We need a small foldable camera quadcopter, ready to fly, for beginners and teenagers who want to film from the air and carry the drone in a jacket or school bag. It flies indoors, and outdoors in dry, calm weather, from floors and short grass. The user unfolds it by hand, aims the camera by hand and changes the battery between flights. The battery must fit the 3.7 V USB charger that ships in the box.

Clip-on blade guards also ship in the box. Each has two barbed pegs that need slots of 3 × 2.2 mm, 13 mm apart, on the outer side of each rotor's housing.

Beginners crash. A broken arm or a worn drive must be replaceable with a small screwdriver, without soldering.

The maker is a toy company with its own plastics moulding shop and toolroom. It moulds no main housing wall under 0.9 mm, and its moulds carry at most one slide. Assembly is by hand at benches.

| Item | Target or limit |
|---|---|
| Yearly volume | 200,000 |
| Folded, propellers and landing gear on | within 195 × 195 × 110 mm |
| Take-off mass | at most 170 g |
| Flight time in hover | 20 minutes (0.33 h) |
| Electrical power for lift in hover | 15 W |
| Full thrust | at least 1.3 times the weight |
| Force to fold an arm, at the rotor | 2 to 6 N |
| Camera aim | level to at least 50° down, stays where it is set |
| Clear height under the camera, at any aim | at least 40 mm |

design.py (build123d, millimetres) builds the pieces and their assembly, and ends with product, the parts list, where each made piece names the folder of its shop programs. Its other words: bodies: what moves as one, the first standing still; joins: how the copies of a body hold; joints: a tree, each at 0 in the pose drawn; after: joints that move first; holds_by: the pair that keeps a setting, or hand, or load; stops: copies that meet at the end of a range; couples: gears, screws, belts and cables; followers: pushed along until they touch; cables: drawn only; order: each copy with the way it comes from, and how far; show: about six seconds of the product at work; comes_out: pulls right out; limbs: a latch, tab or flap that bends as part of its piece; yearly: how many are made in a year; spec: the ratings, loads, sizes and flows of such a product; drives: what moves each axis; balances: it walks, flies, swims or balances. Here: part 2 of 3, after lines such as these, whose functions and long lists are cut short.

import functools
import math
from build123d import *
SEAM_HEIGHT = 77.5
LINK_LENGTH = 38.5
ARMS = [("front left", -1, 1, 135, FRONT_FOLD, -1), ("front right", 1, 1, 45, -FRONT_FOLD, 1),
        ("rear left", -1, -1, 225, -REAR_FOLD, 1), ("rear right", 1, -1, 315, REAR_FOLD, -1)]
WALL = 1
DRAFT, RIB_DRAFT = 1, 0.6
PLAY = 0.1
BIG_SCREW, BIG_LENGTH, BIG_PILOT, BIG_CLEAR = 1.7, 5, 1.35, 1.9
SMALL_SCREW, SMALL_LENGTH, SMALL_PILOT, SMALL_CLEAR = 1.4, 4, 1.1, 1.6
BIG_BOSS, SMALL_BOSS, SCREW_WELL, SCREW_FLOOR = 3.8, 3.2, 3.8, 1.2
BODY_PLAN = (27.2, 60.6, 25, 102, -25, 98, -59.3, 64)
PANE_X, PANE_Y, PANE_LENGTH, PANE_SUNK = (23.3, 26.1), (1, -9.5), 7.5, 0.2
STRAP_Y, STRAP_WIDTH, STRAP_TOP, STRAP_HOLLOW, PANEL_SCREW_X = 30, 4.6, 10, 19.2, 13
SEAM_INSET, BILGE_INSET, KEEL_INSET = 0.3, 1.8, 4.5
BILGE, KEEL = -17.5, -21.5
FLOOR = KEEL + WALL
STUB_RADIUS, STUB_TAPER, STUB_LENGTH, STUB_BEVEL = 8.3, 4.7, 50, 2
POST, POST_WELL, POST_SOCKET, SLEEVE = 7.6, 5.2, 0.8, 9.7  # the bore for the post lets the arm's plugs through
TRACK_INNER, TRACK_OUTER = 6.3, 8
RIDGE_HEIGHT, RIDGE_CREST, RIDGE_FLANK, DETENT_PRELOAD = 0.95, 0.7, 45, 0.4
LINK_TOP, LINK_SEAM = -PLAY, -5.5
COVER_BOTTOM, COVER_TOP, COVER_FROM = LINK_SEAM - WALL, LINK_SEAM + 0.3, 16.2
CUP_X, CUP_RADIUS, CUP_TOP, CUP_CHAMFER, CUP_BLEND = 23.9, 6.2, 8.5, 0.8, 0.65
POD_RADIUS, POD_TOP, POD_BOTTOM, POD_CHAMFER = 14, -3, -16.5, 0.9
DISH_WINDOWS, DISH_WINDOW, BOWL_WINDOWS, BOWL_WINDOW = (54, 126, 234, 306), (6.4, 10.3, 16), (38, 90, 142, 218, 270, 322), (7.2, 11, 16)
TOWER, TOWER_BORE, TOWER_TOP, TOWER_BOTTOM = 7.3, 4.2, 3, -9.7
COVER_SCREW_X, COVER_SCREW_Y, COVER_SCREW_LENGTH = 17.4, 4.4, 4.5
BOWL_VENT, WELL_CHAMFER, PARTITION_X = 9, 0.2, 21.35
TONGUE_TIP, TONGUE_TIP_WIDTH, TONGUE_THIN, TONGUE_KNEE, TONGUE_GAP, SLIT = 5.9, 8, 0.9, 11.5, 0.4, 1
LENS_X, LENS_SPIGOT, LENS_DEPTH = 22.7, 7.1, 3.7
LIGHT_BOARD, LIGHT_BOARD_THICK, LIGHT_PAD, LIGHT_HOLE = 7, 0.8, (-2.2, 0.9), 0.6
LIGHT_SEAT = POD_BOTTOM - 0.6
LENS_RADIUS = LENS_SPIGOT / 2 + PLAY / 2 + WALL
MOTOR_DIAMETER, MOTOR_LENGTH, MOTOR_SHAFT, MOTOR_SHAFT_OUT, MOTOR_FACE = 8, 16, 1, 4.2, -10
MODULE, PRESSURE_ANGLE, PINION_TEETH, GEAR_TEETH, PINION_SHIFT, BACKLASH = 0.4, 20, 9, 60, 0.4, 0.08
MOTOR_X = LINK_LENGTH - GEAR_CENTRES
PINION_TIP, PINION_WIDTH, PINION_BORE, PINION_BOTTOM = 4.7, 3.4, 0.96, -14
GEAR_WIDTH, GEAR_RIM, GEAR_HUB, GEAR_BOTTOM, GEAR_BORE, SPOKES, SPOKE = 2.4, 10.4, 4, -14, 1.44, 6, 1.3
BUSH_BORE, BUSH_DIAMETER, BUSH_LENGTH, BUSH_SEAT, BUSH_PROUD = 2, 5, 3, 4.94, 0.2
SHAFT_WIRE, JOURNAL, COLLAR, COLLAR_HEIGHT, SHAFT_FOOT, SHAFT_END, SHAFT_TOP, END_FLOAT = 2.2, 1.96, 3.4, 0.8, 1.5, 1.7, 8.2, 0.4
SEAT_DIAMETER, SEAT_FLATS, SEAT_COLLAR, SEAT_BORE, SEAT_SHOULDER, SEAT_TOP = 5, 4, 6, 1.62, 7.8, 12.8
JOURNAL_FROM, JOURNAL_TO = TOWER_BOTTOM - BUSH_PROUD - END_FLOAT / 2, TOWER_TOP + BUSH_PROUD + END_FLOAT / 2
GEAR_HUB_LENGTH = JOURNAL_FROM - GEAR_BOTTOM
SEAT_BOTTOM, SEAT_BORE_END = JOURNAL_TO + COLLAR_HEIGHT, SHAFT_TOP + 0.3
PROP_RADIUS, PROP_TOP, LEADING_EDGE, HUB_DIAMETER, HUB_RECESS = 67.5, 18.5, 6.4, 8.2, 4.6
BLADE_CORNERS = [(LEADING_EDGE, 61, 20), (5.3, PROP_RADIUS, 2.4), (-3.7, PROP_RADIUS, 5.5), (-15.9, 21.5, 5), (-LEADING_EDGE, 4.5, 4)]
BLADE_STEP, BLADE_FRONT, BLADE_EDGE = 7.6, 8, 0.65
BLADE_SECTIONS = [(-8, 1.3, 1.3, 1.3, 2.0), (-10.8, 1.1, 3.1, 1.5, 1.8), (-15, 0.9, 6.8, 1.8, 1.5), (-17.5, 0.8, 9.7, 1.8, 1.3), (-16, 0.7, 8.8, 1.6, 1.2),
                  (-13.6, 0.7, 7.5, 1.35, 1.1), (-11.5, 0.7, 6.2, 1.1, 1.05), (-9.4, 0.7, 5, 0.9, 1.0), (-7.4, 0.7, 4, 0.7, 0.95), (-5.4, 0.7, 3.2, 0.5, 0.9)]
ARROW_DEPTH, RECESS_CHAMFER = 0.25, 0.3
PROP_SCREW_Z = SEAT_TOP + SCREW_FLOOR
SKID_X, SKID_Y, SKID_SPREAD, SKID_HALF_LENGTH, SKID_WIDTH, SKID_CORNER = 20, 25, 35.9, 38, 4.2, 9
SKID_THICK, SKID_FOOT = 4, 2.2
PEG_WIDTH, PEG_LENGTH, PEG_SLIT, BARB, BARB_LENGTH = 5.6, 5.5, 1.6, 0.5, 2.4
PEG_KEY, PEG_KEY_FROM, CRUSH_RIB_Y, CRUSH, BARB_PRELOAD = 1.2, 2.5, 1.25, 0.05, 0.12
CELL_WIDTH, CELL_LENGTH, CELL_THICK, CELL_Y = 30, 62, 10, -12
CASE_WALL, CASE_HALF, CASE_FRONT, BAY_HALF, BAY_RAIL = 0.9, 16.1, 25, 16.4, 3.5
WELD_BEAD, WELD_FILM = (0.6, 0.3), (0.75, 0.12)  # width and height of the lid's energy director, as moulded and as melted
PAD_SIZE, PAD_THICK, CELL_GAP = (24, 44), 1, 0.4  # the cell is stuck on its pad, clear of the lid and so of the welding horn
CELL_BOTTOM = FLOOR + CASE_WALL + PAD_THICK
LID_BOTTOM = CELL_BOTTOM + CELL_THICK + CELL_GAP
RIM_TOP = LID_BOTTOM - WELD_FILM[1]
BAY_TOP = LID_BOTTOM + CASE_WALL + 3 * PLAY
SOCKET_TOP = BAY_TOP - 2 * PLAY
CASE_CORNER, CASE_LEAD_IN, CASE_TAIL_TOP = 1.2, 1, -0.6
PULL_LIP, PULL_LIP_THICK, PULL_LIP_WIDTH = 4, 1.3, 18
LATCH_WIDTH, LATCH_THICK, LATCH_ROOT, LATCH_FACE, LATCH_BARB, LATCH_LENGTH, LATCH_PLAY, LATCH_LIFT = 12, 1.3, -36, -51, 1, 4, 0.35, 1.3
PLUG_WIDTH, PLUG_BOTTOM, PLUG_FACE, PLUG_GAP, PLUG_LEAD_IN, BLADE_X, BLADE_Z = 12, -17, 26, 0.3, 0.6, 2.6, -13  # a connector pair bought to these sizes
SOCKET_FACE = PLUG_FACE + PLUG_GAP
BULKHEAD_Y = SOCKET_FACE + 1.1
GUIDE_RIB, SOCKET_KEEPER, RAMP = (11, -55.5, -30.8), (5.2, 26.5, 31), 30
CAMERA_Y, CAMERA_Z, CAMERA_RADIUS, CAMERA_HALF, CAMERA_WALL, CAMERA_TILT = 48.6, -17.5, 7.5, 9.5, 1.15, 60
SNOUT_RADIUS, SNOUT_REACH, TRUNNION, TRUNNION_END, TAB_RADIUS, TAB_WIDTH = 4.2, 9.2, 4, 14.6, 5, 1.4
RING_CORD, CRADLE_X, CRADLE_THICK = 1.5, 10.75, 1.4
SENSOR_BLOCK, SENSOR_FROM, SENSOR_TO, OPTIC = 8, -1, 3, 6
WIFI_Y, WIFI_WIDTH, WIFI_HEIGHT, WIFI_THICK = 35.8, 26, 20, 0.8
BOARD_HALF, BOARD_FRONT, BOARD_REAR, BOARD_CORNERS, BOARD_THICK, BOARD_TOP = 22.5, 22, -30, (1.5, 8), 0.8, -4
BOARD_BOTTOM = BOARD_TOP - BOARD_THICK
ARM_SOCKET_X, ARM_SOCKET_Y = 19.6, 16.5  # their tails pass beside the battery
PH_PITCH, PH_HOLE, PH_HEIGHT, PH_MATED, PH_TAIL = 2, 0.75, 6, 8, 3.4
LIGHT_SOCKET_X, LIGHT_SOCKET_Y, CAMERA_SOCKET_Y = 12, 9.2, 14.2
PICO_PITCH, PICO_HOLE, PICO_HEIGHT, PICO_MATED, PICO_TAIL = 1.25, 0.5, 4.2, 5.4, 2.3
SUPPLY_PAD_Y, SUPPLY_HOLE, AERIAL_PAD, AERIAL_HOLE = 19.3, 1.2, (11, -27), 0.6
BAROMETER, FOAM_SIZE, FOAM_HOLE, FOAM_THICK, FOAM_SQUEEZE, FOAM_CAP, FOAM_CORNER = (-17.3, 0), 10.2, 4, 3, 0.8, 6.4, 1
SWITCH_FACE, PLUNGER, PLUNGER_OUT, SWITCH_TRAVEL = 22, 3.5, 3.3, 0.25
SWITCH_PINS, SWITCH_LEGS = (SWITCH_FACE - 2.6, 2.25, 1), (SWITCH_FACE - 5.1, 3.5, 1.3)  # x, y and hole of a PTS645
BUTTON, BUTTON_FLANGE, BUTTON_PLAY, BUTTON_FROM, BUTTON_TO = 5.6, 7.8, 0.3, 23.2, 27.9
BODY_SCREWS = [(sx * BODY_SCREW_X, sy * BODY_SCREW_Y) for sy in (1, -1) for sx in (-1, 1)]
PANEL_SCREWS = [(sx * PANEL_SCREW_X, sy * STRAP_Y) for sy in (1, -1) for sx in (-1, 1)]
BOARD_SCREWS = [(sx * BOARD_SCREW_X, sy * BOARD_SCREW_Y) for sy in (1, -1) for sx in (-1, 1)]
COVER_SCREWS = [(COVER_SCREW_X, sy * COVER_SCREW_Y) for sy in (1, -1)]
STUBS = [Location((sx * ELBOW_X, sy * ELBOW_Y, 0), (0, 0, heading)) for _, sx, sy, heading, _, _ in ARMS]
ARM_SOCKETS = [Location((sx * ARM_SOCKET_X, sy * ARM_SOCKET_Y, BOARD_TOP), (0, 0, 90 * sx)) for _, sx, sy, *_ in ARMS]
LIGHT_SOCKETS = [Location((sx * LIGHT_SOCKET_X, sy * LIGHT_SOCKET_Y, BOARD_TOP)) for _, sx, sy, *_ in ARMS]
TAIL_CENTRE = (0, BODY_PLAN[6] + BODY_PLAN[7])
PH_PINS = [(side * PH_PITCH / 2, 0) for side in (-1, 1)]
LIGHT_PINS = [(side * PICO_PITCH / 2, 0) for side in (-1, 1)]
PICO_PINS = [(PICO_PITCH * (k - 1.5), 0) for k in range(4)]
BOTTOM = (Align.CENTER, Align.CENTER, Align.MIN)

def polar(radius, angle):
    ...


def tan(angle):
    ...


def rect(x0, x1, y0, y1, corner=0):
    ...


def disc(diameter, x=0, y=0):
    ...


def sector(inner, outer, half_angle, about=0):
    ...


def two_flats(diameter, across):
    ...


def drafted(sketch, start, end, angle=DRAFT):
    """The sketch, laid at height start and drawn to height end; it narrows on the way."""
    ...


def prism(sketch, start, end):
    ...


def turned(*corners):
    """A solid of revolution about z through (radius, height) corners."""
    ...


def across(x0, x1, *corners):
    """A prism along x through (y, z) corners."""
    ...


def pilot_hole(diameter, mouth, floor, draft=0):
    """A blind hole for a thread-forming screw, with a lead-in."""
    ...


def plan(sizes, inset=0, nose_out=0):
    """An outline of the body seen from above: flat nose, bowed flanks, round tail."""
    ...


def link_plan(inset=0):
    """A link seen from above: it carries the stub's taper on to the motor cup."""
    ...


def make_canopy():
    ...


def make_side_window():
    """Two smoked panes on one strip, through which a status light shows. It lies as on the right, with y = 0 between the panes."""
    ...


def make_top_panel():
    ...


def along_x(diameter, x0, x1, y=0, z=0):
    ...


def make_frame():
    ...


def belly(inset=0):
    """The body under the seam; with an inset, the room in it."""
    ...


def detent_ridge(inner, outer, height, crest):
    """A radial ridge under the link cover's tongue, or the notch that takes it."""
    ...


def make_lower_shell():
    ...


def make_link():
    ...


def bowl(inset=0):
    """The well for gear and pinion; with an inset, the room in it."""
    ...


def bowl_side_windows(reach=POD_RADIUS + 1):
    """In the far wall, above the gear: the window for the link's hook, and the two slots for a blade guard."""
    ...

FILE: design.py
def make_link_cover():
    """Two screws at the root of its tongue and the link's hook at the far wall hold it. It ends short of the elbow, and tilts off while the arm stays on."""
    floor, partition = POD_BOTTOM + WALL, PARTITION_X - 0.55
    with BuildPart() as p:
        with BuildSketch(Plane.XY.offset(COVER_BOTTOM)):
            add(link_plan())
            add(rect(-POD_RADIUS, COVER_FROM, -POD_RADIUS, POD_RADIUS), mode=Mode.SUBTRACT)
        extrude(amount=LINK_SEAM - COVER_BOTTOM)
        with BuildSketch(Plane.XY.offset(COVER_BOTTOM)):  # the detent's tongue, as wide as the room in the link
            add(link_plan(WALL + TONGUE_GAP))
            tip, end = TONGUE_TIP_WIDTH / 2, COVER_SCREW_X + SMALL_BOSS / 2 + 0.2
            Polygon((TONGUE_TIP, -tip), (TONGUE_TIP + tip, -2 * tip), (end, -2 * tip), (end, 2 * tip), (TONGUE_TIP + tip, 2 * tip), (TONGUE_TIP, tip), align=None, mode=Mode.INTERSECT)
        extrude(amount=COVER_TOP - COVER_BOTTOM)
        with BuildSketch(Plane.XZ):  # it thins toward its tip, and so bends along its whole length
            Polygon((0, COVER_TOP), (0, COVER_BOTTOM + TONGUE_THIN), (TONGUE_KNEE, COVER_BOTTOM + TONGUE_THIN), (COVER_FROM, COVER_TOP), align=None)
        extrude(amount=STUB_RADIUS, both=True, mode=Mode.SUBTRACT)
        with BuildSketch(Plane.XY.offset(LINK_SEAM)):  # a spigot that locates in the link
            add(link_plan(WALL + PLAY))
            add(rect(COVER_FROM, end, -POD_RADIUS, POD_RADIUS), mode=Mode.INTERSECT)
        extrude(amount=COVER_TOP - LINK_SEAM)
        add(detent_ridge(TRACK_INNER - 0.2, TRACK_OUTER - 0.1, RIDGE_HEIGHT, RIDGE_CREST))
        add(bowl())
        add(bowl(WALL), mode=Mode.SUBTRACT)
        with Locations((LINK_LENGTH, 0)):
            for angle in BOWL_WINDOWS:
                add(prism(sector(*BOWL_WINDOW, angle), POD_BOTTOM - 1, floor + 1), mode=Mode.SUBTRACT)
            add(prism(disc(BOWL_VENT), POD_BOTTOM - 1, floor + 1), mode=Mode.SUBTRACT)
        add(bowl_side_windows(), mode=Mode.SUBTRACT)
        with BuildPart():  # a partition keeps the motor up, and shuts the light's leads off from the gears
            add(drafted(rect(partition, 2 * PARTITION_X - partition, -CUP_RADIUS, CUP_RADIUS), floor - 0.2, MOTOR_FACE, RIB_DRAFT))
            add(bowl(WALL / 2), mode=Mode.INTERSECT)
        with BuildSketch(Plane.XY.offset(LIGHT_SEAT)):  # a pad that carries the light board and centres the lens
            add(disc(LENS_SPIGOT, LENS_X))
            add(rect(0, partition, -CUP_RADIUS, CUP_RADIUS), mode=Mode.SUBTRACT)
        extrude(amount=POD_BOTTOM - LIGHT_SEAT)
        add(prism(rect(partition - 1.2, partition, -1.5, 1.5, 0.4), LIGHT_SEAT, floor + 0.5), mode=Mode.SUBTRACT)  # the leads' way
        with Locations(*COVER_SCREWS):
            add(prism(disc(SMALL_CLEAR), COVER_BOTTOM - 1, 0), mode=Mode.SUBTRACT)
    return p.part


def make_lens():
    bore, skirt, flat = LENS_RADIUS - WALL, LIGHT_SEAT - LIGHT_BOARD_THICK - POD_BOTTOM - 0.2, 2.6
    with BuildPart() as p:
        with BuildSketch(Plane.XZ):
            with BuildLine():
                Polyline((flat, -LENS_DEPTH), (0, -LENS_DEPTH), (0, 1.05 - LENS_DEPTH), (flat + 0.1, 1.05 - LENS_DEPTH), (bore - 0.02, skirt), (bore, -0.2), (bore + 0.2, 0),
                         (LENS_RADIUS, 0), (LENS_RADIUS - 0.03, skirt))
                TangentArc((flat, -LENS_DEPTH), (LENS_RADIUS - 0.03, skirt), tangent=(1, 0.05))
            make_face()
        revolve(axis=Axis.Z)
    return p.part


def make_light_board():
    with BuildPart() as p:
        with BuildSketch():
            Circle(LIGHT_BOARD / 2)
            with Locations(*[(LIGHT_PAD[0], side * LIGHT_PAD[1]) for side in (1, -1)]):
                Circle(LIGHT_HOLE / 2, mode=Mode.SUBTRACT)
        extrude(amount=LIGHT_BOARD_THICK)
    return p.part


# Drive

def teeth(count, shift, tip, thinner=0):
    """The outline of an involute spur wheel, with a tooth on +x."""
    pitch = MODULE * count / 2
    base, root = pitch * math.cos(math.radians(PRESSURE_ANGLE)), pitch + MODULE * (shift - 1.25)
    involute = lambda r: math.tan(a := math.acos(min(base / r, 1))) - a
    half = (MODULE * (math.pi / 2 + 2 * shift * tan(PRESSURE_ANGLE)) - thinner) / (2 * pitch)
    flank = lambda r: math.degrees(half + involute(pitch) - involute(r))
    start = max(base, root)
    with BuildSketch() as s:
        with BuildLine():
            for k in range(count):
                at, step = 360 * k / count, 360 / count
                for side in (1, -1):
                    ThreePointArc(*[polar(r, at + side * flank(r)) for r in (start, (start + tip) / 2, tip)])
                    if root < base:
                        Line(polar(root, at + side * flank(base)), polar(base, at + side * flank(base)))
                ThreePointArc(*[polar(tip, at + side * flank(tip)) for side in (-1, 0, 1)])
                ThreePointArc(polar(root, at + flank(start)), polar(root, at + step / 2), polar(root, at + step - flank(start)))
        make_face()
    return s.sketch


def make_pinion():
    with BuildPart() as p:
        extrude(teeth(PINION_TEETH, PINION_SHIFT, PINION_TIP / 2), PINION_WIDTH, dir=(0, 0, 1))
        add(pilot_hole(PINION_BORE, PINION_WIDTH, -1), mode=Mode.SUBTRACT)
    return p.part


def make_main_gear():
    low = 0.5
    with BuildPart() as p:
        add(prism(teeth(GEAR_TEETH, 0, MODULE * (GEAR_TEETH / 2 + 1), BACKLASH), low, low + GEAR_WIDTH))
        Cylinder(GEAR_RIM, GEAR_HUB_LENGTH, align=BOTTOM, mode=Mode.SUBTRACT)
        with PolarLocations(0, SPOKES):
            add(prism(rect(GEAR_HUB / 2 - 0.5, GEAR_RIM + 0.4, -SPOKE / 2, SPOKE / 2), low + 0.4, low + GEAR_WIDTH - 0.4))
        bore, hub = GEAR_BORE / 2, GEAR_HUB / 2
        add(turned((bore, 0), (hub, 0), (hub, low + GEAR_WIDTH), (hub - 0.2, GEAR_HUB_LENGTH), (bore, GEAR_HUB_LENGTH)))
    return p.part


def shaft_profile(stock=0):
    """From foot to tip, as (radius, height), with stock for grinding. The seat is pressed home on the collar and the gear on the shoulder,
    so the ground length between them sets the end float. The gear pulls off for repair, and then lets the motor out."""
    foot, journal, collar, end = SHAFT_FOOT / 2, JOURNAL / 2 + stock, COLLAR / 2, SHAFT_END / 2
    return [(0, GEAR_BOTTOM), (foot - 0.15, GEAR_BOTTOM), (foot, GEAR_BOTTOM + 0.4), (foot, JOURNAL_FROM - 3 * stock), (journal, JOURNAL_FROM), (journal, JOURNAL_TO - stock),
            (collar, JOURNAL_TO - stock), (collar, SEAT_BOTTOM - 0.2), (collar - 0.2, SEAT_BOTTOM), (end, SEAT_BOTTOM), (end, SHAFT_TOP - 0.3), (end - 0.15, SHAFT_TOP), (0, SHAFT_TOP)]


def make_rotor_shaft():
    with BuildPart() as p:
        add(turned(*shaft_profile()))
    return p.part


def make_bush():
    with BuildPart() as p:
        Cylinder(BUSH_DIAMETER / 2, BUSH_LENGTH, align=BOTTOM)
        Cylinder(BUSH_BORE / 2, BUSH_LENGTH, align=BOTTOM, mode=Mode.SUBTRACT)
        chamfer(p.edges().filter_by(GeomType.CIRCLE), 0.1)
    return p.part


def make_propeller_seat():
    shoulder, top, depth = SEAT_SHOULDER - SEAT_BOTTOM, SEAT_TOP - SEAT_BOTTOM, SEAT_BORE_END - SEAT_BOTTOM
    with BuildPart() as p:
        add(turned((0, 0), (SEAT_COLLAR / 2 - 1, 0), (SEAT_COLLAR / 2, 0.6), (SEAT_COLLAR / 2, 1.6), (SEAT_DIAMETER / 2 + 0.1, 2.2), (SEAT_DIAMETER / 2 + 0.05, shoulder - 0.3), (0, shoulder - 0.3)))
        add(drafted(two_flats(SEAT_DIAMETER, SEAT_FLATS), shoulder - 0.3, top, RIB_DRAFT))
        chamfer(p.edges().group_by(Axis.Z)[-1], 0.25)
        add(pilot_hole(SEAT_BORE, 0, depth), mode=Mode.SUBTRACT)
        add(pilot_hole(BIG_PILOT, top, depth), mode=Mode.SUBTRACT)
    return p.part


def make_motor_can():
    with BuildPart() as p:
        radius, hole = MOTOR_DIAMETER / 2, MOTOR_SHAFT / 2 + 0.02
        add(turned((hole, -0.3), (1.5, -0.3), (1.5, 0), (radius - 0.2, 0), (radius, 0.2), (radius, MOTOR_LENGTH - 0.5), (radius - 0.4, MOTOR_LENGTH - 0.5),
                   (radius - 0.4, 0.6), (2.8, 0.6), (2.8, MOTOR_LENGTH - 4), (hole, MOTOR_LENGTH - 4)))
    return p.part


def make_motor_end_cap():
    """It carries the brushes and the rear journal; z = 0 is its outer face."""
    with BuildPart() as p:
        radius, hole = MOTOR_DIAMETER / 2, MOTOR_SHAFT / 2 + 0.02
        add(turned((0, 0), (radius - 0.1, 0), (radius - 0.1, -0.5), (radius - 0.4, -0.5), (radius - 0.4, -2), (hole, -2), (hole, -1), (0, -1)))
        with Locations((-1.4, 0.6), (-1.4, -0.6)):  # solder tags
            Box(0.6, 0.7, 1.2, align=BOTTOM)
    return p.part


def make_motor_rotor():
    with BuildPart() as p:
        shaft, top = MOTOR_SHAFT / 2, MOTOR_LENGTH - 2.1
        add(turned((0, -MOTOR_SHAFT_OUT), (shaft, -MOTOR_SHAFT_OUT), (shaft, top - 1.8), (3, top - 1.8), (3, 1.2), (3.4, 1.2), (3.4, top), (shaft, top), (shaft, top + 1), (0, top + 1)))
    return p.part


# Propellers

def blade_stations():
    """Along y from tip to tip: y, and the top of the section at its left end, middle and right end, and its thickness."""
    rows = []
    for k, (rear, front_drop, rear_drop, camber, thick) in enumerate(BLADE_SECTIONS):
        arc = [(rear, -rear_drop), ((rear + BLADE_FRONT) / 2, camber - (front_drop + rear_drop) / 2), (BLADE_FRONT, -front_drop)]
        rows.append((k * BLADE_STEP, arc, thick))
    return [(-y, [(-x, z) for x, z in reversed(arc)], thick) for y, arc, thick in reversed(rows[1:])] + rows


@functools.cache
def blade_sheet():
    """Both twisted, cambered blades, before their outline is cut. z = 0 is the top of the hub."""
    with BuildPart() as p:
        for y, (left, middle, right), thick in blade_stations():
            with BuildSketch(Plane.XZ.offset(-y)):
                with BuildLine():
                    under = [(left[0], left[1] - BLADE_EDGE), (middle[0], middle[1] - thick), (right[0], right[1] - BLADE_EDGE)]
                    ThreePointArc(left, middle, right)
                    Line(right, under[2])
                    ThreePointArc(*reversed(under))
                    Line(under[0], left)
                make_face()
        loft()
    return p.part


def blade_plan():
    corners = BLADE_CORNERS + [(-x, -y, radius) for x, y, radius in BLADE_CORNERS]
    with BuildSketch() as s:
        Polygon(*[corner[:2] for corner in corners], align=None)
        for x, y, radius in corners:
            fillet(s.vertices().sort_by_distance((x, y, 0))[0], radius)
    return s.sketch


def sense_arrows():
    with BuildSketch() as s:
        with BuildLine():
            ThreePointArc((-4.7, 7.1), (-2.3, 9.2), (1, 10))
            Polyline((1, 10), (0.9, 10.7), (2.8, 9.6), (0.9, 8.6), (1, 9.2))
            ThreePointArc((1, 9.2), (-2.2, 8.6), (-4.7, 7.1))
        make_face()
        add(s.sketch.rotate(Axis.Z, 180))
    return s.sketch


@functools.cache
def make_propeller_cw():
    top, foot = SEAT_TOP - PROP_TOP, SEAT_SHOULDER - PROP_TOP
    with BuildPart() as arrows:
        add(prism(sense_arrows(), -1.9, 1))
        add(blade_sheet().moved(Location((0, 0, -ARROW_DEPTH))), mode=Mode.SUBTRACT)
    with BuildPart() as p:
        add(blade_sheet())
        add(prism(blade_plan(), -12, 1), mode=Mode.INTERSECT)
        add(arrows.part, mode=Mode.SUBTRACT)
        add(drafted(disc(HUB_DIAMETER), -1.1, foot))
        add(drafted(disc(HUB_RECESS), 0.5, top + SCREW_FLOOR), mode=Mode.SUBTRACT)
        add(turned((0, -RECESS_CHAMFER - 0.2), (HUB_RECESS / 2 - 0.1, -RECESS_CHAMFER - 0.2), (HUB_RECESS / 2 + RECESS_CHAMFER + 0.4, 0.3), (0, 0.3)), mode=Mode.SUBTRACT)
        add(prism(disc(BIG_CLEAR), top - 1, 0), mode=Mode.SUBTRACT)
        add(drafted(two_flats(SEAT_DIAMETER + PLAY, SEAT_FLATS + PLAY), foot - 0.3, top, RIB_DRAFT), mode=Mode.SUBTRACT)
    return p.part


def make_propeller_ccw():
    with BuildPart() as p:
        add(make_propeller_cw())
        mirror(about=Plane.YZ, mode=Mode.REPLACE)
    return p.part


# Skid; its origin lies under the belly, between its two pegs

def skid_bow(x0, x1, slim=1, over=0):
    """The skid seen from the nose: a band from x0 to x1 that bows outward to the floor, where it is thinner by the factor slim."""
    height, out = SEAM_HEIGHT + KEEL, SKID_SPREAD - SKID_X
    bow = [(0, -2.5), (0.62 * out, -0.46 * height), (out, -height)]
    with BuildPart() as p:
        with BuildSketch(Plane.XZ):
            with BuildLine():
                top, low = PEG_LENGTH + BARB_LENGTH + 1 + over, -height - 1 - over
                for x in (x0, x1):
                    ThreePointArc(*[(x * k + u, z) for (u, z), k in zip(bow, (1, (1 + slim) / 2, slim))])
                Polyline((x0, -2.5), (x0, top), (x1, top), (x1, -2.5))
                Polyline(*[(x * slim + out, z) for x, z in ((x0, -height), (x0, low), (x1, low), (x1, -height))])
            make_face()
        extrude(amount=SKID_HALF_LENGTH + 5 + over, both=True)
    return p.part


def make_skid():
    height, half, peg = SEAM_HEIGHT + KEEL, SKID_WIDTH / 2, PEG_WIDTH / 2
    with BuildPart() as p:
        with BuildSketch(Plane.YZ.offset(-SKID_THICK)) as loop:
            Polygon((-SKID_Y - half, 0), (-SKID_HALF_LENGTH - half, -height), (SKID_HALF_LENGTH + half, -height), (SKID_Y + half, 0), align=None)
            fillet(loop.vertices().group_by(Axis.Y)[0], SKID_CORNER + half)
            with BuildSketch(mode=Mode.SUBTRACT) as opening:
                knee = SKID_HALF_LENGTH - half - SKID_WIDTH * (SKID_HALF_LENGTH - SKID_Y) / height
                Polygon((half - SKID_Y, 0), (-knee, SKID_WIDTH - height), (knee, SKID_WIDTH - height), (SKID_Y - half, 0), align=None)
                fillet(opening.vertices().group_by(Axis.Y)[0], SKID_CORNER - half)
            with Locations((-SKID_Y, 0), (SKID_Y, 0)):  # shoulders and split pegs
                Polygon((-peg - 2, 0), (-peg - 2, -2), (0, -8), (peg + 2, -2), (peg + 2, 0), align=None)
                # the barbs slope both ways, so that a hand pulls the skid out again
                flank = [(peg, 0), (peg, PEG_LENGTH), (peg + BARB, PEG_LENGTH + BARB), (peg + BARB, PEG_LENGTH + BARB + 0.3), (peg - 0.4, PEG_LENGTH + BARB_LENGTH)]
                Polygon(*flank, *[(-y, z) for y, z in reversed(flank)], align=None)
            with Locations((-SKID_Y, PEG_LENGTH), (SKID_Y, PEG_LENGTH)):
                SlotOverall(2 * PEG_LENGTH + 2, PEG_SLIT, rotation=90, mode=Mode.SUBTRACT)
        extrude(amount=SKID_SPREAD)
        add(skid_bow(-SKID_THICK / 2, SKID_THICK / 2, SKID_FOOT / SKID_THICK), mode=Mode.INTERSECT)
        with Locations((0, -SKID_Y), (0, SKID_Y)):  # the pegs' outer corners are cut away as a key
            for end in (1, -1):
                add(prism(rect(SKID_THICK / 2 - PEG_KEY, SKID_THICK, end * (peg - PEG_KEY), end * PEG_WIDTH), PEG_KEY_FROM, PEG_LENGTH + BARB_LENGTH), mode=Mode.SUBTRACT)
    return p.part


# Battery

def case_plan(inset):
    """The battery seen from above, before its tail is shaped; the front corners lead it into the bay."""
    half, front = CASE_HALF - inset, CASE_FRONT - inset
    with BuildSketch() as s:
        add(rect(-half, half, -64, front))
        chamfer(s.vertices().group_by(Axis.Y)[-1], CASE_CORNER - inset * (2 - math.sqrt(2)))
    return s.sketch


@functools.cache
def tub_skin(inset=0):
    """The battery's case, which ends flush with the tail; with an inset, the room in it."""
    grow = (1 - FLOOR) * tan(DRAFT)
    with BuildPart() as p:
        add(drafted(case_plan(inset - grow), 1, FLOOR + inset))
        add(belly(inset), mode=Mode.INTERSECT)
        y = CASE_FRONT - CASE_LEAD_IN - inset * math.sqrt(2)
        add(across(-BAY_HALF - 1, BAY_HALF + 1, (y, FLOOR), (y + 4, FLOOR), (y + 4, FLOOR + 4)), mode=Mode.SUBTRACT)
    return p.part


def tail_relief():
    """What is cut off the top of the battery's tail wall; the bevel leads it under the frame's rim."""
    inner = BODY_PLAN[7] - SEAM_INSET - CASE_WALL - 0.2
    return turned((0, CASE_TAIL_TOP - 0.6), (inner, CASE_TAIL_TOP - 0.6), (inner + 0.6, CASE_TAIL_TOP), (inner + 8, CASE_TAIL_TOP), (inner + 8, 1), (0, 1)).moved(Location(TAIL_CENTRE))


def plug_notch(y):
    """A notch in the wall at y, into which a battery connector drops."""
    return drafted(rect(-PLUG_WIDTH / 2 + 0.8, PLUG_WIDTH / 2 - 0.8, y - 3, y + 3), BAY_TOP, PLUG_BOTTOM, RIB_DRAFT)


def pull_lip():
    """It hangs under the tail, behind the latch: the finger that presses the latch draws the battery out by it."""
    outer, bottom, half = BODY_PLAN[7] - BILGE_INSET - PLAY, KEEL - PULL_LIP, PULL_LIP_WIDTH / 2
    inner = outer - PULL_LIP_THICK
    with BuildPart() as p:
        with BuildSketch(Plane.XZ) as face:
            Polygon((-half - 2, BILGE), (-half, bottom), (half, bottom), (half + 2, BILGE), align=None)
            fillet(face.vertices().group_by(Axis.Y)[0], 2.5)
        extrude(amount=BODY_PLAN[7])
        with Locations(TAIL_CENTRE):
            add(turned((inner, BILGE + 0.5), (outer, BILGE + 0.5), (outer - 0.1, bottom - 0.5), (inner + 0.1, bottom - 0.5)), mode=Mode.INTERSECT)
    return p.part


def make_battery_tub():
    floor, half = FLOOR + CASE_WALL, LATCH_WIDTH / 2
    with BuildPart() as over_lid:
        add(prism(rect(-20, 20, -64, 30), RIM_TOP, 1))
        add(belly(CASE_WALL), mode=Mode.INTERSECT)
    with BuildPart() as p:
        add(tub_skin())
        add(pull_lip())
        add(tub_skin(CASE_WALL), mode=Mode.SUBTRACT)
        add(over_lid.part, mode=Mode.SUBTRACT)
        add(tail_relief(), mode=Mode.SUBTRACT)
        for side in (1, -1):
            for end in (1, -1):  # stops at the cell's ends
                y = CELL_Y + end * (CELL_LENGTH / 2 + 0.9)
                add(drafted(rect(side * 9, side * (CASE_HALF - 0.4), y - 0.5, y + 0.5), floor - 0.2, floor + 6, RIB_DRAFT))
        add(plug_notch(CASE_FRONT), mode=Mode.SUBTRACT)
        add(prism(rect(-half, half, LATCH_FACE - 0.5, LATCH_ROOT), floor, FLOOR + LATCH_THICK))
        add(prism(rect(-half - 2.5, half + 2.5, LATCH_ROOT - 2, LATCH_ROOT + 4.5, 1), floor, FLOOR + LATCH_THICK))
        with BuildSketch(Plane.XY.offset(FLOOR)):
            add(rect(-half - SLIT, half + SLIT, LATCH_FACE - 0.5 - SLIT, LATCH_ROOT, 0.4))
            add(rect(-half, half, LATCH_FACE - 0.5, LATCH_ROOT + 1), mode=Mode.SUBTRACT)
        extrude(amount=LATCH_THICK, mode=Mode.SUBTRACT)
        with BuildSketch(Plane.YZ):
            Polygon((LATCH_FACE, FLOOR), (LATCH_FACE, FLOOR - LATCH_BARB), (LATCH_FACE + 1.5, FLOOR - LATCH_BARB), (LATCH_FACE + LATCH_LENGTH, FLOOR), align=None)
        extrude(amount=half - 0.5, both=True)
    return p.part


def weld_seam(welded):
    """Under the lid, over the middle of the tub's side and front walls: a pointed bead as moulded, a flat film once it is welded."""
    inset = CASE_WALL / 2 - (LID_BOTTOM - FLOOR) * tan(DRAFT)
    x, y = CASE_HALF - inset, CASE_FRONT - inset
    width, height = WELD_FILM if welded else WELD_BEAD
    corners = [(1, 0), (-1, 0), (-1, -1), (1, -1)] if welded else [(1, 0), (-1, 0), (0, -1)]
    section = lambda at: [(at + u * width / 2, LID_BOTTOM + v * height) for u, v in corners]
    with BuildPart() as p:
        for side in (1, -1):
            add(across(LATCH_FACE, y - CASE_CORNER, *section(side * x)).rotate(Axis.Z, 90))
            add(across(side * (PLUG_WIDTH / 2 + 0.5), side * (x - CASE_CORNER), *section(y)))
    return p.part


def make_battery_lid(welded=True):
    grow = (LID_BOTTOM - FLOOR) * tan(DRAFT)
    with BuildPart() as p:
        with BuildSketch(Plane.XY.offset(LID_BOTTOM)):
            add(case_plan(-grow))
            add(plan(BODY_PLAN, BILGE_INSET + 0.3), mode=Mode.INTERSECT)
        extrude(amount=CASE_WALL)
        chamfer(p.edges().group_by(Axis.Z)[-1].sort_by(Axis.Y)[-1], CASE_LEAD_IN / 2)
        add(weld_seam(welded))
        inner = CASE_HALF - CASE_WALL + grow - PLAY
        for y in (CELL_Y - CELL_LENGTH / 2 - 1, CELL_Y + CELL_LENGTH / 2 + 1):  # they locate the lid, and the cell's ends
            add(prism(rect(-inner, inner, y - 0.6, y + 0.6), LID_BOTTOM - 1.5, LID_BOTTOM))
        add(drafted(rect(-3, 3, LATCH_FACE + 0.3, LATCH_FACE + 1.7), LID_BOTTOM, FLOOR + LATCH_THICK + LATCH_LIFT, RIB_DRAFT))  # stops the thumb from overbending the latch
    return p.part


def make_cell():
    with BuildPart() as p:
        Box(CELL_WIDTH, CELL_LENGTH, CELL_THICK, align=BOTTOM)
        fillet(p.edges().filter_by(Axis.Y), 2)
    return p.part


def make_cell_pad():
    with BuildPart() as p:
        extrude(rect(-PAD_SIZE[0] / 2, PAD_SIZE[0] / 2, -PAD_SIZE[1] / 2, PAD_SIZE[1] / 2, FOAM_CORNER), PAD_THICK)
    return p.part


def connector_body(y0, y1, wall_from, wall_to, top):
    """A block with a groove in each side, which drops into a notch in a wall."""
    half = PLUG_WIDTH / 2
    with BuildPart() as p:
        add(prism(rect(-half, half, y0, y1), PLUG_BOTTOM, top))
        for side in (1, -1):
            add(prism(rect(side * (half - 1), side * half, wall_from, wall_to), PLUG_BOTTOM, top), mode=Mode.SUBTRACT)
    return p.part


def make_battery_plug():
    with BuildPart() as p:
        add(connector_body(PLUG_FACE - 5.2, PLUG_FACE, CASE_FRONT - CASE_WALL, CASE_FRONT + 0.25, LID_BOTTOM))
        with Locations((BLADE_X, PLUG_FACE, BLADE_Z), (-BLADE_X, PLUG_FACE, BLADE_Z)):
            Box(0.7, 9, 4.4, mode=Mode.SUBTRACT)
        with BuildSketch(Plane.XZ.offset(-PLUG_FACE)):  # funnels that find the blades
            with Locations((BLADE_X, BLADE_Z), (-BLADE_X, BLADE_Z)):
                Rectangle(0.7 + 2 * PLUG_LEAD_IN, 4.4 + 2 * PLUG_LEAD_IN)
        extrude(amount=PLUG_LEAD_IN / tan(RAMP), taper=RAMP, mode=Mode.SUBTRACT)
    return p.part


def make_battery_socket():
    with BuildPart() as p:
        add(connector_body(SOCKET_FACE, SOCKET_FACE + 5.2, BULKHEAD_Y - 0.25, BULKHEAD_Y + 1.2, SOCKET_TOP))
        with Locations((BLADE_X, PLUG_FACE, BLADE_Z), (-BLADE_X, PLUG_FACE, BLADE_Z)):
            Box(0.6, 8, 4)
        chamfer(p.edges().group_by(Axis.Y)[0], 0.2)
    return p.part


# Camera; its origin lies on the tilt axis

def along_y(diameter, y0, y1):
    return prism(disc(diameter), y0, y1).moved(Location((0, 0, 0), (-90, 0, 0)))


def camera_drum(inset=0):
    """The upper half of the drum; with an inset, the room in it."""
    with BuildPart() as p:
        add(along_x(2 * (CAMERA_RADIUS - inset), -CAMERA_HALF - 1, CAMERA_HALF + 1))
        add(drafted(rect(inset - CAMERA_HALF, CAMERA_HALF - inset, -10, 10), 0, CAMERA_RADIUS + 1), mode=Mode.INTERSECT)
    return p.part

@functools.cache
def camera_half():
    """What both halves of the camera have, as the upper one lies."""
    block = SENSOR_BLOCK / 2 + 0.15
    with BuildPart() as seat:
        add(drafted(rect(-block - 1.1, block + 1.1, SENSOR_FROM - 1.25, SENSOR_TO + 1.25), CAMERA_RADIUS, 0, RIB_DRAFT))
        add(drafted(rect(-block, block, SENSOR_FROM - 0.15, SENSOR_TO + 0.15), 0, CAMERA_RADIUS, RIB_DRAFT), mode=Mode.SUBTRACT)
        add(camera_drum(WALL / 2), mode=Mode.INTERSECT)
    with BuildPart() as p:
        add(camera_drum())
        add(along_y(2 * SNOUT_RADIUS, 0, SNOUT_REACH))
        add(along_x(TRUNNION, -TRUNNION_END, TRUNNION_END))
        split(bisect_by=Plane.XY)
        add(camera_drum(CAMERA_WALL), mode=Mode.SUBTRACT)
        add(seat.part)
        add(along_y(OPTIC + PLAY, 0, SNOUT_REACH + 1), mode=Mode.SUBTRACT)
        add(prism(rect(-3.2, 3.2, -CAMERA_RADIUS - 1, 0), -1, 0.5), mode=Mode.SUBTRACT)  # the ribbon's way out
    return p.part


def make_camera_upper():
    tongue = CAMERA_HALF - CAMERA_WALL - PLAY / 2
    with BuildPart() as pads:
        for side in (1, -1):
            add(drafted(rect(side * (tongue - 1.25), side * CAMERA_HALF, -2.6, 2.6), CAMERA_RADIUS, 0))
        add(camera_drum(WALL / 2), mode=Mode.INTERSECT)
    with BuildPart() as p:
        add(camera_half())
        add(pads.part)
        with BuildSketch(Plane.YZ.offset(TRUNNION_END - TAB_WIDTH)):
            add(sector(TRUNNION / 2 - 0.5, TAB_RADIUS, 45, 135))
        tab = extrude(amount=TAB_WIDTH)
        mirror(tab, about=Plane.YZ)
        for side in (1, -1):  # tongues that locate the lower half
            add(drafted(rect(side * (tongue - 1.1), side * tongue, -2.4, 2.4), 0, -1))
    return p.part


def make_camera_lower():
    with BuildPart() as p:
        add(camera_half())
        mirror(about=Plane.XY, mode=Mode.REPLACE)
    return p.part


def make_camera_module():
    with BuildPart() as p:
        with Locations((0, 0, SENSOR_FROM)):
            Box(SENSOR_BLOCK, SENSOR_BLOCK, SENSOR_TO - SENSOR_FROM, align=BOTTOM)
        add(prism(disc(OPTIC), SENSOR_TO, SNOUT_REACH - 0.3))
        add(prism(disc(2.6), SNOUT_REACH - 0.9, SNOUT_REACH), mode=Mode.SUBTRACT)
    return p.part


def make_friction_ring():
    with BuildPart() as p:
        Torus((TRUNNION + RING_CORD) / 2, RING_CORD / 2)
    return p.part


def make_wifi_board():
    with BuildPart() as p:
        Box(WIFI_WIDTH, WIFI_THICK, WIFI_HEIGHT, align=BOTTOM)
        with Locations((0, -1.2, 8)):  # shield can
            Box(17, 1.8, 12)
        with Locations((0, 1, 15.5), (0, -1.5, 16.5)):  # ribbon socket, supply socket
            Box(7.5, 2.4, 3)
    return p.part


# Flight board and what stands on it

def board_corners():
    x, (front, rear) = BOARD_HALF, BOARD_CORNERS
    right = [(x - rear, BOARD_REAR), (x, BOARD_REAR + rear), (x, BOARD_FRONT - front), (x - front, BOARD_FRONT)]
    return right + [(-x, y) for x, y in reversed(right)]


def make_flight_board():
    with BuildPart() as p:
        with BuildSketch():
            Polygon(*board_corners(), align=None)
            with Locations(*BOARD_SCREWS):
                Circle(SMALL_CLEAR / 2, mode=Mode.SUBTRACT)
            with Locations(*[tuple((place * Location(pin)).position)[:2] for place in ARM_SOCKETS for pin in PH_PINS]):
                Circle(PH_HOLE / 2, mode=Mode.SUBTRACT)
            lights = [tuple((place * Location(pin)).position)[:2] for place in LIGHT_SOCKETS for pin in LIGHT_PINS]
            with Locations(*lights, *[(x, CAMERA_SOCKET_Y) for x, _ in PICO_PINS]):
                Circle(PICO_HOLE / 2, mode=Mode.SUBTRACT)
            with Locations((BLADE_X, SUPPLY_PAD_Y), (-BLADE_X, SUPPLY_PAD_Y)):
                Circle(SUPPLY_HOLE / 2, mode=Mode.SUBTRACT)
            with Locations(AERIAL_PAD):
                Circle(AERIAL_HOLE / 2, mode=Mode.SUBTRACT)
            for x, y, hole in (SWITCH_PINS, SWITCH_LEGS):
                with Locations((x, y), (x, -y)):
                    Circle(hole / 2, mode=Mode.SUBTRACT)
        extrude(amount=BOARD_THICK)
    return p.part


def header(pins, length, y0, y1, height, pin, tail):
    with BuildPart() as p:
        add(prism(rect(-length / 2, length / 2, y0, y1), 0, height))
        add(prism(rect(0.5 - length / 2, length / 2 - 0.5, y0 + 0.5, y1 - 0.5), 1.2, height), mode=Mode.SUBTRACT)
        add(prism(rect(-1, 1, y0, y0 + 0.5), 1.8, height), mode=Mode.SUBTRACT)  # keyway
        with Locations(*pins):
            add(prism(disc(pin), -tail, height - 1))
    return p.part


def housing(pins, length, y0, y1, height, mated, pin):
    with BuildPart() as p:
        add(prism(rect(0.5 - length / 2, length / 2 - 0.5, y0 + 0.5, y1 - 0.5), 1.2, height))
        add(prism(rect(-length / 2, length / 2, y0, y1), height, mated))
        add(prism(rect(-0.9, 0.9, y0, y0 + 0.5), 2.2, height))  # key
        with Locations(*pins):
            add(prism(disc(pin), 0, height - 0.8), mode=Mode.SUBTRACT)
    return p.part


def make_arm_socket():
    return header(PH_PINS, 5.9, -1.7, 2.8, PH_HEIGHT, 0.6, PH_TAIL)


def make_arm_plug():
    return housing(PH_PINS, 5.9, -1.7, 2.8, PH_HEIGHT, PH_MATED, 0.6)


def make_light_socket():
    return header(LIGHT_PINS, 4.25, -1.15, 2.05, PICO_HEIGHT, 0.35, PICO_TAIL)


def make_light_plug():
    return housing(LIGHT_PINS, 4.25, -1.15, 2.05, PICO_HEIGHT, PICO_MATED, 0.35)


def make_camera_socket():
    return header(PICO_PINS, 6.75, -1.15, 2.05, PICO_HEIGHT, 0.35, PICO_TAIL)


def make_camera_plug():
    return housing(PICO_PINS, 6.75, -1.15, 2.05, PICO_HEIGHT, PICO_MATED, 0.35)


def make_power_switch():
    with BuildPart() as p:
        add(prism(rect(SWITCH_FACE - 4, SWITCH_FACE, -3.2, 3.2), BOARD_TOP, 3.1))
        for side in (1, -1):  # the bracket's cheeks, its legs and the two pins
            add(prism(rect(SWITCH_LEGS[0] - 0.8, SWITCH_FACE, side * 3.2, side * 3.7), BOARD_TOP, 3.1))
            for x, y, hole in (SWITCH_PINS, SWITCH_LEGS):
                add(prism(rect(x - hole / 3, x + hole / 3, side * (y - 0.15), side * (y + 0.15)), BOARD_BOTTOM - 1.2, BOARD_TOP))
        add(along_x(PLUNGER + PLAY, SWITCH_FACE - 1, SWITCH_FACE), mode=Mode.SUBTRACT)
        add(along_x(PLUNGER + 1.2, SWITCH_FACE - 1.6 - SWITCH_TRAVEL, SWITCH_FACE - 1), mode=Mode.SUBTRACT)
    return p.part


def make_switch_plunger():
    with BuildPart() as p:
        add(along_x(PLUNGER, SWITCH_FACE - 1, SWITCH_FACE + PLUNGER_OUT))
        add(along_x(PLUNGER + 1, SWITCH_FACE - 1.6, SWITCH_FACE - 1))
    return p.part


def make_power_button():
    """It slips over the plunger, and its flange keeps it behind the wall."""
    length, bore, depth = BUTTON_TO - BUTTON_FROM, PLUNGER / 2 + PLAY, SWITCH_FACE + PLUNGER_OUT - BUTTON_FROM
    with BuildPart() as p:
        add(turned((bore + 0.2, 0), (bore + 1.2, 0), (bore + 1.2, 1), (BUTTON_FLANGE / 2, 1), (BUTTON_FLANGE / 2, 2), (BUTTON / 2, 2), (BUTTON / 2 - 0.05, length - 0.4),
                   (BUTTON / 2 - 0.45, length), (0, length), (0, length - 1.2), (bore - 0.7, length - 1.2), (bore - 0.65, depth), (bore, depth), (bore, 0.3)))
    return p.part


def make_sensor_foam():
    """An open-cell ring round the pressure sensor. Its adhesive touches only the board; the frame shuts the hole, and the air passes sideways through the foam."""
    with BuildPart() as p:
        Cylinder(FOAM_SIZE / 2, FOAM_THICK, align=BOTTOM)
        Cylinder(FOAM_HOLE / 2, FOAM_THICK, align=BOTTOM, mode=Mode.SUBTRACT)
    return p.part


def make_screw(diameter, length):
    """A pan-head screw for plastics, with a cross recess."""
    r, head, height = diameter / 2, 0.95 * diameter, 0.83 * diameter
    with BuildPart() as p:
        add(turned((0, -length), (0.15, -length), (r, 0.8 * diameter - length), (r, 0), (head, 0), (head, 0.58 * height), (0.7 * head, height), (0, height)))
        with PolarLocations(0, 2, angular_range=180):
            add(drafted(rect(-r, r, -0.22, 0.22), height, height / 2, 10), mode=Mode.SUBTRACT)
    return p.part


# Places in the folded drone

SEAM = Location((0, 0, SEAM_HEIGHT))
UPSIDE_DOWN = Location((0, 0, 0), (180, 0, 0))
LINKS = [SEAM * stub * Location((0, 0, 0), (0, 0, arm[4])) for stub, arm in zip(STUBS, ARMS)]
MOTORS = [link * Location((MOTOR_X, 0, 0)) for link in LINKS]
ROTORS = [link * Location((LINK_LENGTH, 0, 0)) for link in LINKS]
LIGHTS = [link * Location((LENS_X, 0, 0)) for link in LINKS]
HUBS = [Location(rotor.position) for rotor in ROTORS]
CAMERA = SEAM * Location((0, CAMERA_Y, CAMERA_Z))


def up(z):
    return Location((0, 0, z))


if __name__ == "__main__":
    link, cover, lens, light_board = make_link(), make_link_cover(), make_lens(), make_light_board()
    can, rotor, pinion, gear, shaft, bush, seat = make_motor_can(), make_motor_rotor(), make_pinion(), make_main_gear(), make_rotor_shaft(), make_bush(), make_propeller_seat()
    propeller_cw, propeller_ccw, skid, ring = make_propeller_cw(), make_propeller_ccw(), make_skid(), make_friction_ring()
    end_cap, side_window, arm_socket, arm_plug = make_motor_end_cap(), make_side_window(), make_arm_socket(), make_arm_plug()
    light_socket, light_plug = make_light_socket(), make_light_plug()
    big_screw, small_screw, cover_screw = make_screw(BIG_SCREW, BIG_LENGTH), make_screw(SMALL_SCREW, SMALL_LENGTH), make_screw(SMALL_SCREW, COVER_SCREW_LENGTH)
    assembly = Compound(children=[
        SEAM * make_lower_shell(),  # Lower shell-1
        SEAM * make_frame(),  # Frame-1
        SEAM * make_canopy(),  # Canopy-1
        SEAM * make_top_panel(),  # Top panel-1
        *[SEAM * Location((0, sum(PANE_Y) / 2, 0), (0, 0, angle)) * side_window for angle in (180, 0)],  # Side window
        *[SEAM * Location((side * SKID_X, 0, KEEL), (0, 0, 90 - 90 * side)) * skid for side in (-1, 1)],  # Skid
        *[place * link for place in LINKS],  # Link
        *[place * cover for place in LINKS],  # Link cover
        *[place * up(POD_BOTTOM) * lens for place in LIGHTS[:2]],  # Front lens
        *[place * up(POD_BOTTOM) * lens for place in LIGHTS[2:]],  # Rear lens
        *[place * up(LIGHT_SEAT) * UPSIDE_DOWN * light_board for place in LIGHTS],  # Light board
        *[place * up(MOTOR_FACE) * can for place in MOTORS],  # Motor can
        *[place * up(MOTOR_FACE + MOTOR_LENGTH) * end_cap for place in MOTORS],  # Motor end cap
        *[place * up(MOTOR_FACE) * rotor for place in MOTORS],  # Motor rotor
        *[place * up(PINION_BOTTOM) * pinion for place in MOTORS],  # Pinion
        *[place * Location((0, 0, GEAR_BOTTOM), (0, 0, 180 / GEAR_TEETH)) * gear for place in ROTORS],  # Main gear
        *[place * shaft for place in ROTORS],  # Rotor shaft
        *[place * up(z) * bush for place in ROTORS for z in (TOWER_BOTTOM - BUSH_PROUD, TOWER_TOP + BUSH_PROUD - BUSH_LENGTH)],  # Bush
        *[place * up(SEAT_BOTTOM) * seat for place in HUBS],  # Propeller seat
        *[place * up(PROP_TOP) * propeller_cw for place, arm in zip(HUBS, ARMS) if arm[5] < 0],  # Propeller CW
        *[place * up(PROP_TOP) * propeller_ccw for place, arm in zip(HUBS, ARMS) if arm[5] > 0],  # Propeller CCW
        SEAM * make_battery_tub(),  # Battery tub-1
        SEAM * make_battery_lid(),  # Battery lid-1
        SEAM * Location((0, CELL_Y, CELL_BOTTOM)) * make_cell(),  # Cell-1
        SEAM * Location((0, CELL_Y + 3, FLOOR + CASE_WALL)) * make_cell_pad(),  # Cell pad-1
        SEAM * make_battery_plug(),  # Battery plug-1
        SEAM * make_battery_socket(),  # Battery socket-1
        CAMERA * make_camera_upper(),  # Camera upper-1
        CAMERA * make_camera_lower(),  # Camera lower-1
        CAMERA * Location((0, 0, 0), (-90, 0, 0)) * make_camera_module(),  # Camera module-1
        *[CAMERA * Location((side * (CAMERA_HALF + CRADLE_X) / 2, 0, 0), (0, 90, 0)) * ring for side in (-1, 1)],  # Friction ring
        SEAM * Location((0, WIFI_Y, FLOOR)) * make_wifi_board(),  # Wi-Fi board-1
        SEAM * up(BOARD_BOTTOM) * make_flight_board(),  # Flight board-1
        *[SEAM * place * arm_socket for place in ARM_SOCKETS],  # Arm socket
        *[SEAM * place * arm_plug for place in ARM_SOCKETS],  # Arm plug
        *[SEAM * place * light_socket for place in LIGHT_SOCKETS],  # Light socket
        *[SEAM * place * light_plug for place in LIGHT_SOCKETS],  # Light plug
        SEAM * Location((0, CAMERA_SOCKET_Y, BOARD_TOP)) * make_camera_socket(),  # Camera socket-1
        SEAM * Location((0, CAMERA_SOCKET_Y, BOARD_TOP)) * make_camera_plug(),  # Camera plug-1
        SEAM * Location((*BAROMETER, BOARD_TOP)) * make_sensor_foam(),  # Sensor foam-1
        SEAM * make_power_switch(),  # Power switch-1
        SEAM * make_switch_plunger(),  # Switch plunger-1
        SEAM * Location((BUTTON_FROM, 0, 0), (0, 90, 0)) * make_power_button(),  # Power button-1
        *[SEAM * stub * up(-POST_SOCKET - SCREW_FLOOR) * UPSIDE_DOWN * big_screw for stub in STUBS],  # Pivot screw
        *[SEAM * Location((x, y, -SCREW_FLOOR)) * UPSIDE_DOWN * big_screw for x, y in BODY_SCREWS],  # Body screw
        *[place * up(PROP_SCREW_Z) * big_screw for place in HUBS],  # Propeller screw
        *[place * Location((x, y, COVER_BOTTOM)) * UPSIDE_DOWN * cover_screw for place in LINKS for x, y in COVER_SCREWS],  # Cover screw
        *[SEAM * Location((x, y, STRAP_TOP - WALL)) * UPSIDE_DOWN * small_screw for x, y in PANEL_SCREWS],  # Panel screw
        *[SEAM * Location((x, y, BOARD_TOP)) * small_screw for x, y in BOARD_SCREWS],  # Board screw
    ])


# Leads

def spot(place, x=0, y=0, z=0):
    return [round(v, 3) for v in (place * Location((x, y, z))).position]


def way(place, x=0, y=0, z=0):
    return [round(v, 4) for v in ((place * Location((x, y, z))).position - place.position).normalized()]


def run(body, place, corners, radius):
    """Points and directions of a lead along corners, each rounded to the radius."""
    corners = [Vector(corner) for corner in corners]
    legs = [(b - a).normalized() for a, b in zip(corners, corners[1:])]
    points = [(corners[0], legs[0])]
    for corner, before, after in zip(corners[1:], legs, legs[1:]):
        reach = radius * tan(before.get_angle(after) / 2)
        points += [(corner - before * reach, before), (corner + after * reach, after)]
    points.append((corners[-1], legs[-1]))
    points = [point for point, last in zip(points, [None] + points) if last is None or (point[0] - last[0]).length > 0.3]
    return [[body, spot(place, *point), way(place, *direction)] for point, direction in points]


def arm_lead(k, pole, colour):
    """One of an arm's four leads, which lie side by side: the inner two go to the motor, the outer two to the light."""
    name, sx, sy, _, fold, _ = ARMS[k]
    side, body, link, stub = math.copysign(1, fold), f"{name} link", LINKS[k], SEAM * STUBS[k]
    motor, second, lane = pole in (1, 2), pole > 1, 3 - pole if side > 0 else pole
    y, level = -side * (-1.1, -0.4, 0.4, 1.1)[lane], (3.25, 2.6, 1.9, 1.25)[lane]
    diameter, bend = (0.7, 2.15) if motor else (0.5, 1.6)
    eye, duct, low, loop = 5.5, CUP_X - CUP_RADIUS + 1.8, -3.4, 5.1
    if motor:
        tag = MOTOR_FACE + MOTOR_LENGTH + 0.9
        start = [(MOTOR_X - 1.7, y, tag), (duct, y, tag), (duct, y, low)]
    else:
        pad = (LENS_X + LIGHT_PAD[0], math.copysign(LIGHT_PAD[1], y))
        start = [(*pad, LIGHT_SEAT), (*pad, POD_BOTTOM + 2), (duct + 0.3, y, MOTOR_FACE - 1), (duct + 0.3, y, low)]
    through = run(body, link, start + [(eye, y, low), (eye, y, level), (eye, y - side * bend, level)], bend)
    through += [[body, spot(link, *polar(loop, -side * 85), level), way(link, *polar(1, -side * 175))]]
    through += [["frame", spot(stub, *polar(loop, -side * 110), level), way(stub, *polar(1, -side * 200))]]
    along = [spot(STUBS[k], -16, -side * 3, level), spot(STUBS[k], -30, y, 2)]
    if motor:
        x, pin, plug = sx * (ARM_SOCKET_X + 0.8 * (second - 0.5)), (ARM_SOCKETS[k] * Location(PH_PINS[not second])).position.Y, BOARD_TOP + PH_MATED
        along += [(x, sy * (ARM_SOCKET_Y + 11), 2), (x, sy * (ARM_SOCKET_Y + 6), plug + 2.4), (x, pin, plug + 2.4), (x, pin, plug)]
    else:
        x, plug = sx * LIGHT_SOCKET_X + LIGHT_PINS[second][0], BOARD_TOP + PICO_MATED
        along += [(x + sx * 3, sy * (ARM_SOCKET_Y + 11), 1), (x, sy * ARM_SOCKET_Y, plug + 1.8), (x, sy * LIGHT_SOCKET_Y, plug + 1.8), (x, sy * LIGHT_SOCKET_Y, plug)]
    return {"d": diameter, "finish": f"{colour} plastic", "through": through + run("frame", SEAM, along, bend)}


def body_lead(diameter, colour, corners, body="frame"):
    return {"d": diameter, "finish": f"{colour} plastic", "through": run(body, SEAM, corners, 3.05 * diameter)}


WIFI_TOP, PICO_TOP, CELL_FRONT = FLOOR + WIFI_HEIGHT, BOARD_TOP + PICO_MATED, CELL_Y + CELL_LENGTH / 2
POLES = ((-BLADE_X, "red"), (BLADE_X, "black"))
CABLES = [
    *[arm_lead(k, pole, colour) for k, arm in enumerate(ARMS)
      for pole, colour in enumerate(("yellow", "red", "blue", "green") if arm[5] < 0 else ("yellow", "white", "black", "green"))],
    *[body_lead(1.4, colour, [(x, CELL_FRONT, BLADE_Z), (x, PLUG_FACE - 5.2, BLADE_Z)], "battery") for x, colour in POLES],
    *[body_lead(1.4, colour, [(x, SOCKET_FACE + 3.3, SOCKET_TOP), (x, SOCKET_FACE + 3.3, 0.9), (x, SUPPLY_PAD_Y, 0.9), (x, SUPPLY_PAD_Y, BOARD_TOP)]) for x, colour in POLES],
    *[body_lead(0.5, colour, [(x, WIFI_Y - 2.7, WIFI_TOP - 3.5), (x, WIFI_Y - 4.5, WIFI_TOP - 3.5), (x, WIFI_Y - 4.5, 3.2), (x, CAMERA_SOCKET_Y, 3.2), (x, CAMERA_SOCKET_Y, PICO_TOP)])
      for (x, _), colour in zip(PICO_PINS, ("red", "yellow", "white", "black"))],
    body_lead(0.6, "grey", [(*AERIAL_PAD, BOARD_TOP), (*AERIAL_PAD, 0), (5, AERIAL_PAD[1] - 27, 0)]),  # radio aerial, a quarter wave
    body_lead(0.6, "grey", [(-10, WIFI_Y + 0.4, WIFI_TOP - 2), (-10, WIFI_Y + 4, WIFI_TOP - 2), (-16, WIFI_Y + 7, WIFI_TOP - 2), (-16, WIFI_Y + 21, WIFI_TOP - 2), (-6, WIFI_Y + 21, WIFI_TOP - 2)]),  # Wi-Fi aerial
    {"d": 0.2, "finish": "#b5742a plastic", "through": [  # the camera's flat ribbon
        ["camera", spot(CAMERA, 0, SENSOR_FROM, 0), [0, -1, 0]], ["camera", spot(CAMERA, 0, -CAMERA_RADIUS - 0.3, 0), [0, -1, 0]],
        ["frame", spot(SEAM, 0, WIFI_Y + 2.4, CAMERA_Z + 6.5), [0, 0, 1]], ["frame", spot(SEAM, 0, WIFI_Y + 1.3, WIFI_TOP - 6), [0, 0, 1]]]},
]


# The product

def made(folder, material, finish, **more):
    return {"folder": folder, "material": material, "finish": finish, **more}


def bought(name, finish, material, grams):
    return {"bought": name, "finish": finish, "material": material, "grams": grams}


def copies(name, count):
    return [f"{name}-{n}" for n in range(1, count + 1)]


BLACK, GREY = "#262626 plastic", "#4f4f4f plastic"
MOTOR_NAME, SWITCH_NAME = "coreless DC motor 8 x 16, 3.7 V 2 A, 60000 rpm, knurled 1 mm shaft", "right-angle tact switch 6 x 6, 12 V 50 mA"
NUMBERS = range(1, 5)
NAMES = dict(zip(NUMBERS, (arm[0] for arm in ARMS)))
LENSES = dict(zip(NUMBERS, copies("Front lens", 2) + copies("Rear lens", 2)))
PROPELLERS = dict(zip(NUMBERS, ("Propeller CW-1", "Propeller CCW-1", "Propeller CCW-2", "Propeller CW-2")))
OPEN = {f"{arm[0]} elbow": abs(arm[4]) for arm in ARMS}
ABOVE, BELOW = [0, 0, 1], [0, 0, -1]
LATCH_TURN, TONGUE_TURN, TONGUE_ROOT = 5, 7, COVER_SCREW_X - SMALL_BOSS / 2 - 0.1


def arm_joints(n):
    name, _, end, _, fold, sense = ARMS[n - 1]
    first = {"after": {elbow: angle for elbow, angle in OPEN.items() if "rear" in elbow}} if end > 0 else {}
    return [{"name": f"{name} elbow", "type": "hinge", "on": "frame", "moves": f"{name} link", "at": spot(LINKS[n - 1], z=LINK_SEAM / 2), "axis": [0, 0, -math.copysign(1, fold)],
             "range": [0, abs(fold)], "holds_by": [f"{name} detent", "Lower shell-1"], **first},
            {"name": f"{name} rotor", "type": "hinge", "on": f"{name} link", "moves": f"{name} rotor", "at": spot(ROTORS[n - 1], z=POD_TOP), "axis": [0, 0, sense], "after": OPEN},
            {"name": f"{name} motor", "type": "hinge", "on": f"{name} link", "moves": f"{name} motor", "at": spot(MOTORS[n - 1], z=POD_TOP), "axis": [0, 0, sense]}]


def arm_steps(n):
    return [{"group": f"motor {n}", "steps": [{"put": [f"Motor can-{n}", f"Motor end cap-{n}", f"Motor rotor-{n}"]}, {"put": [f"Pinion-{n}"], "from": BELOW, "travel": 8}]},
            {"group": f"shaft {n}", "steps": [{"put": [f"Rotor shaft-{n}"]}, {"put": [f"Propeller seat-{n}"], "from": ABOVE, "travel": 8}]},
            {"group": f"cover {n}", "steps": [{"put": [f"Link cover-{n}"]}, {"put": [f"Light board-{n}"], "from": BELOW, "travel": 6}, {"put": [LENSES[n]], "from": BELOW, "travel": 6}]},
            {"group": f"arm {n}", "steps": [
                {"put": [f"Link-{n}"]}, {"put": [f"Bush-{2 * n - 1}"], "from": BELOW, "travel": 6}, {"put": [f"Bush-{2 * n}"], "from": ABOVE, "travel": 10},
                {"put": [f"@motor {n}"], "from": BELOW, "travel": 22}, {"put": [f"@shaft {n}"], "from": ABOVE, "travel": 26},
                {"put": [f"Main gear-{n}"], "from": BELOW, "travel": 8}, {"put": [f"@cover {n}"], "from": BELOW, "travel": 14},
                {"put": [f"Cover screw-{2 * n - 1}", f"Cover screw-{2 * n}"], "from": BELOW, "travel": 16}]}]


product = {
    "name": "Folding camera quadcopter",
    "yearly": 200000,
    "pieces": {
        "Lower shell": made("lower_shell", "ABS", BLACK),
        "Frame": made("frame", "ABS", BLACK),
        "Canopy": made("canopy", "ABS", "#cfd0d2 paint"),
        "Top panel": made("top_panel", "ABS", BLACK),
        "Side window": made("side_window", "PC", "#787878 plastic"),
        "Skid": made("skid", "PA6", BLACK),
        "Link": made("link", "ABS", BLACK),
        "Link cover": made("link_cover", "ABS", BLACK),
        "Front lens": made("lens", "PC", "clear"),
        "Rear lens": made("lens", "PC", "clear red"),
        "Light board": made("light_board", "FR4", "white plastic"),
        # A motor with red (plus) and blue leads turns clockwise, seen from its shaft end; one with white (plus) and black leads anticlockwise.
        # Shaft down and through one mesh, red and blue drive the clockwise rotors, front left and rear right.
        "Motor can": bought(MOTOR_NAME, "nickel", "steel", 3),
        "Motor end cap": bought(MOTOR_NAME, BLACK, "PA6", 0.2),
        "Motor rotor": bought(MOTOR_NAME, "copper", "steel", 0.6),
        "Pinion": made("pinion", "PA6", "#303030 plastic"),
        "Main gear": made("main_gear", "acetal (POM)", BLACK),
        "Rotor shaft": made("rotor_shaft", "stainless steel 420", "stainless steel"),
        "Bush": bought(f"oil-impregnated sintered bronze bush ISO 2795 {BUSH_BORE} x {BUSH_DIAMETER} x {BUSH_LENGTH}, sized", "bronze", "sintered bronze", 0.33),
        "Propeller seat": made("propeller_seat", "acetal (POM)", BLACK),
        "Propeller CW": made("propeller_cw", "PP", GREY),
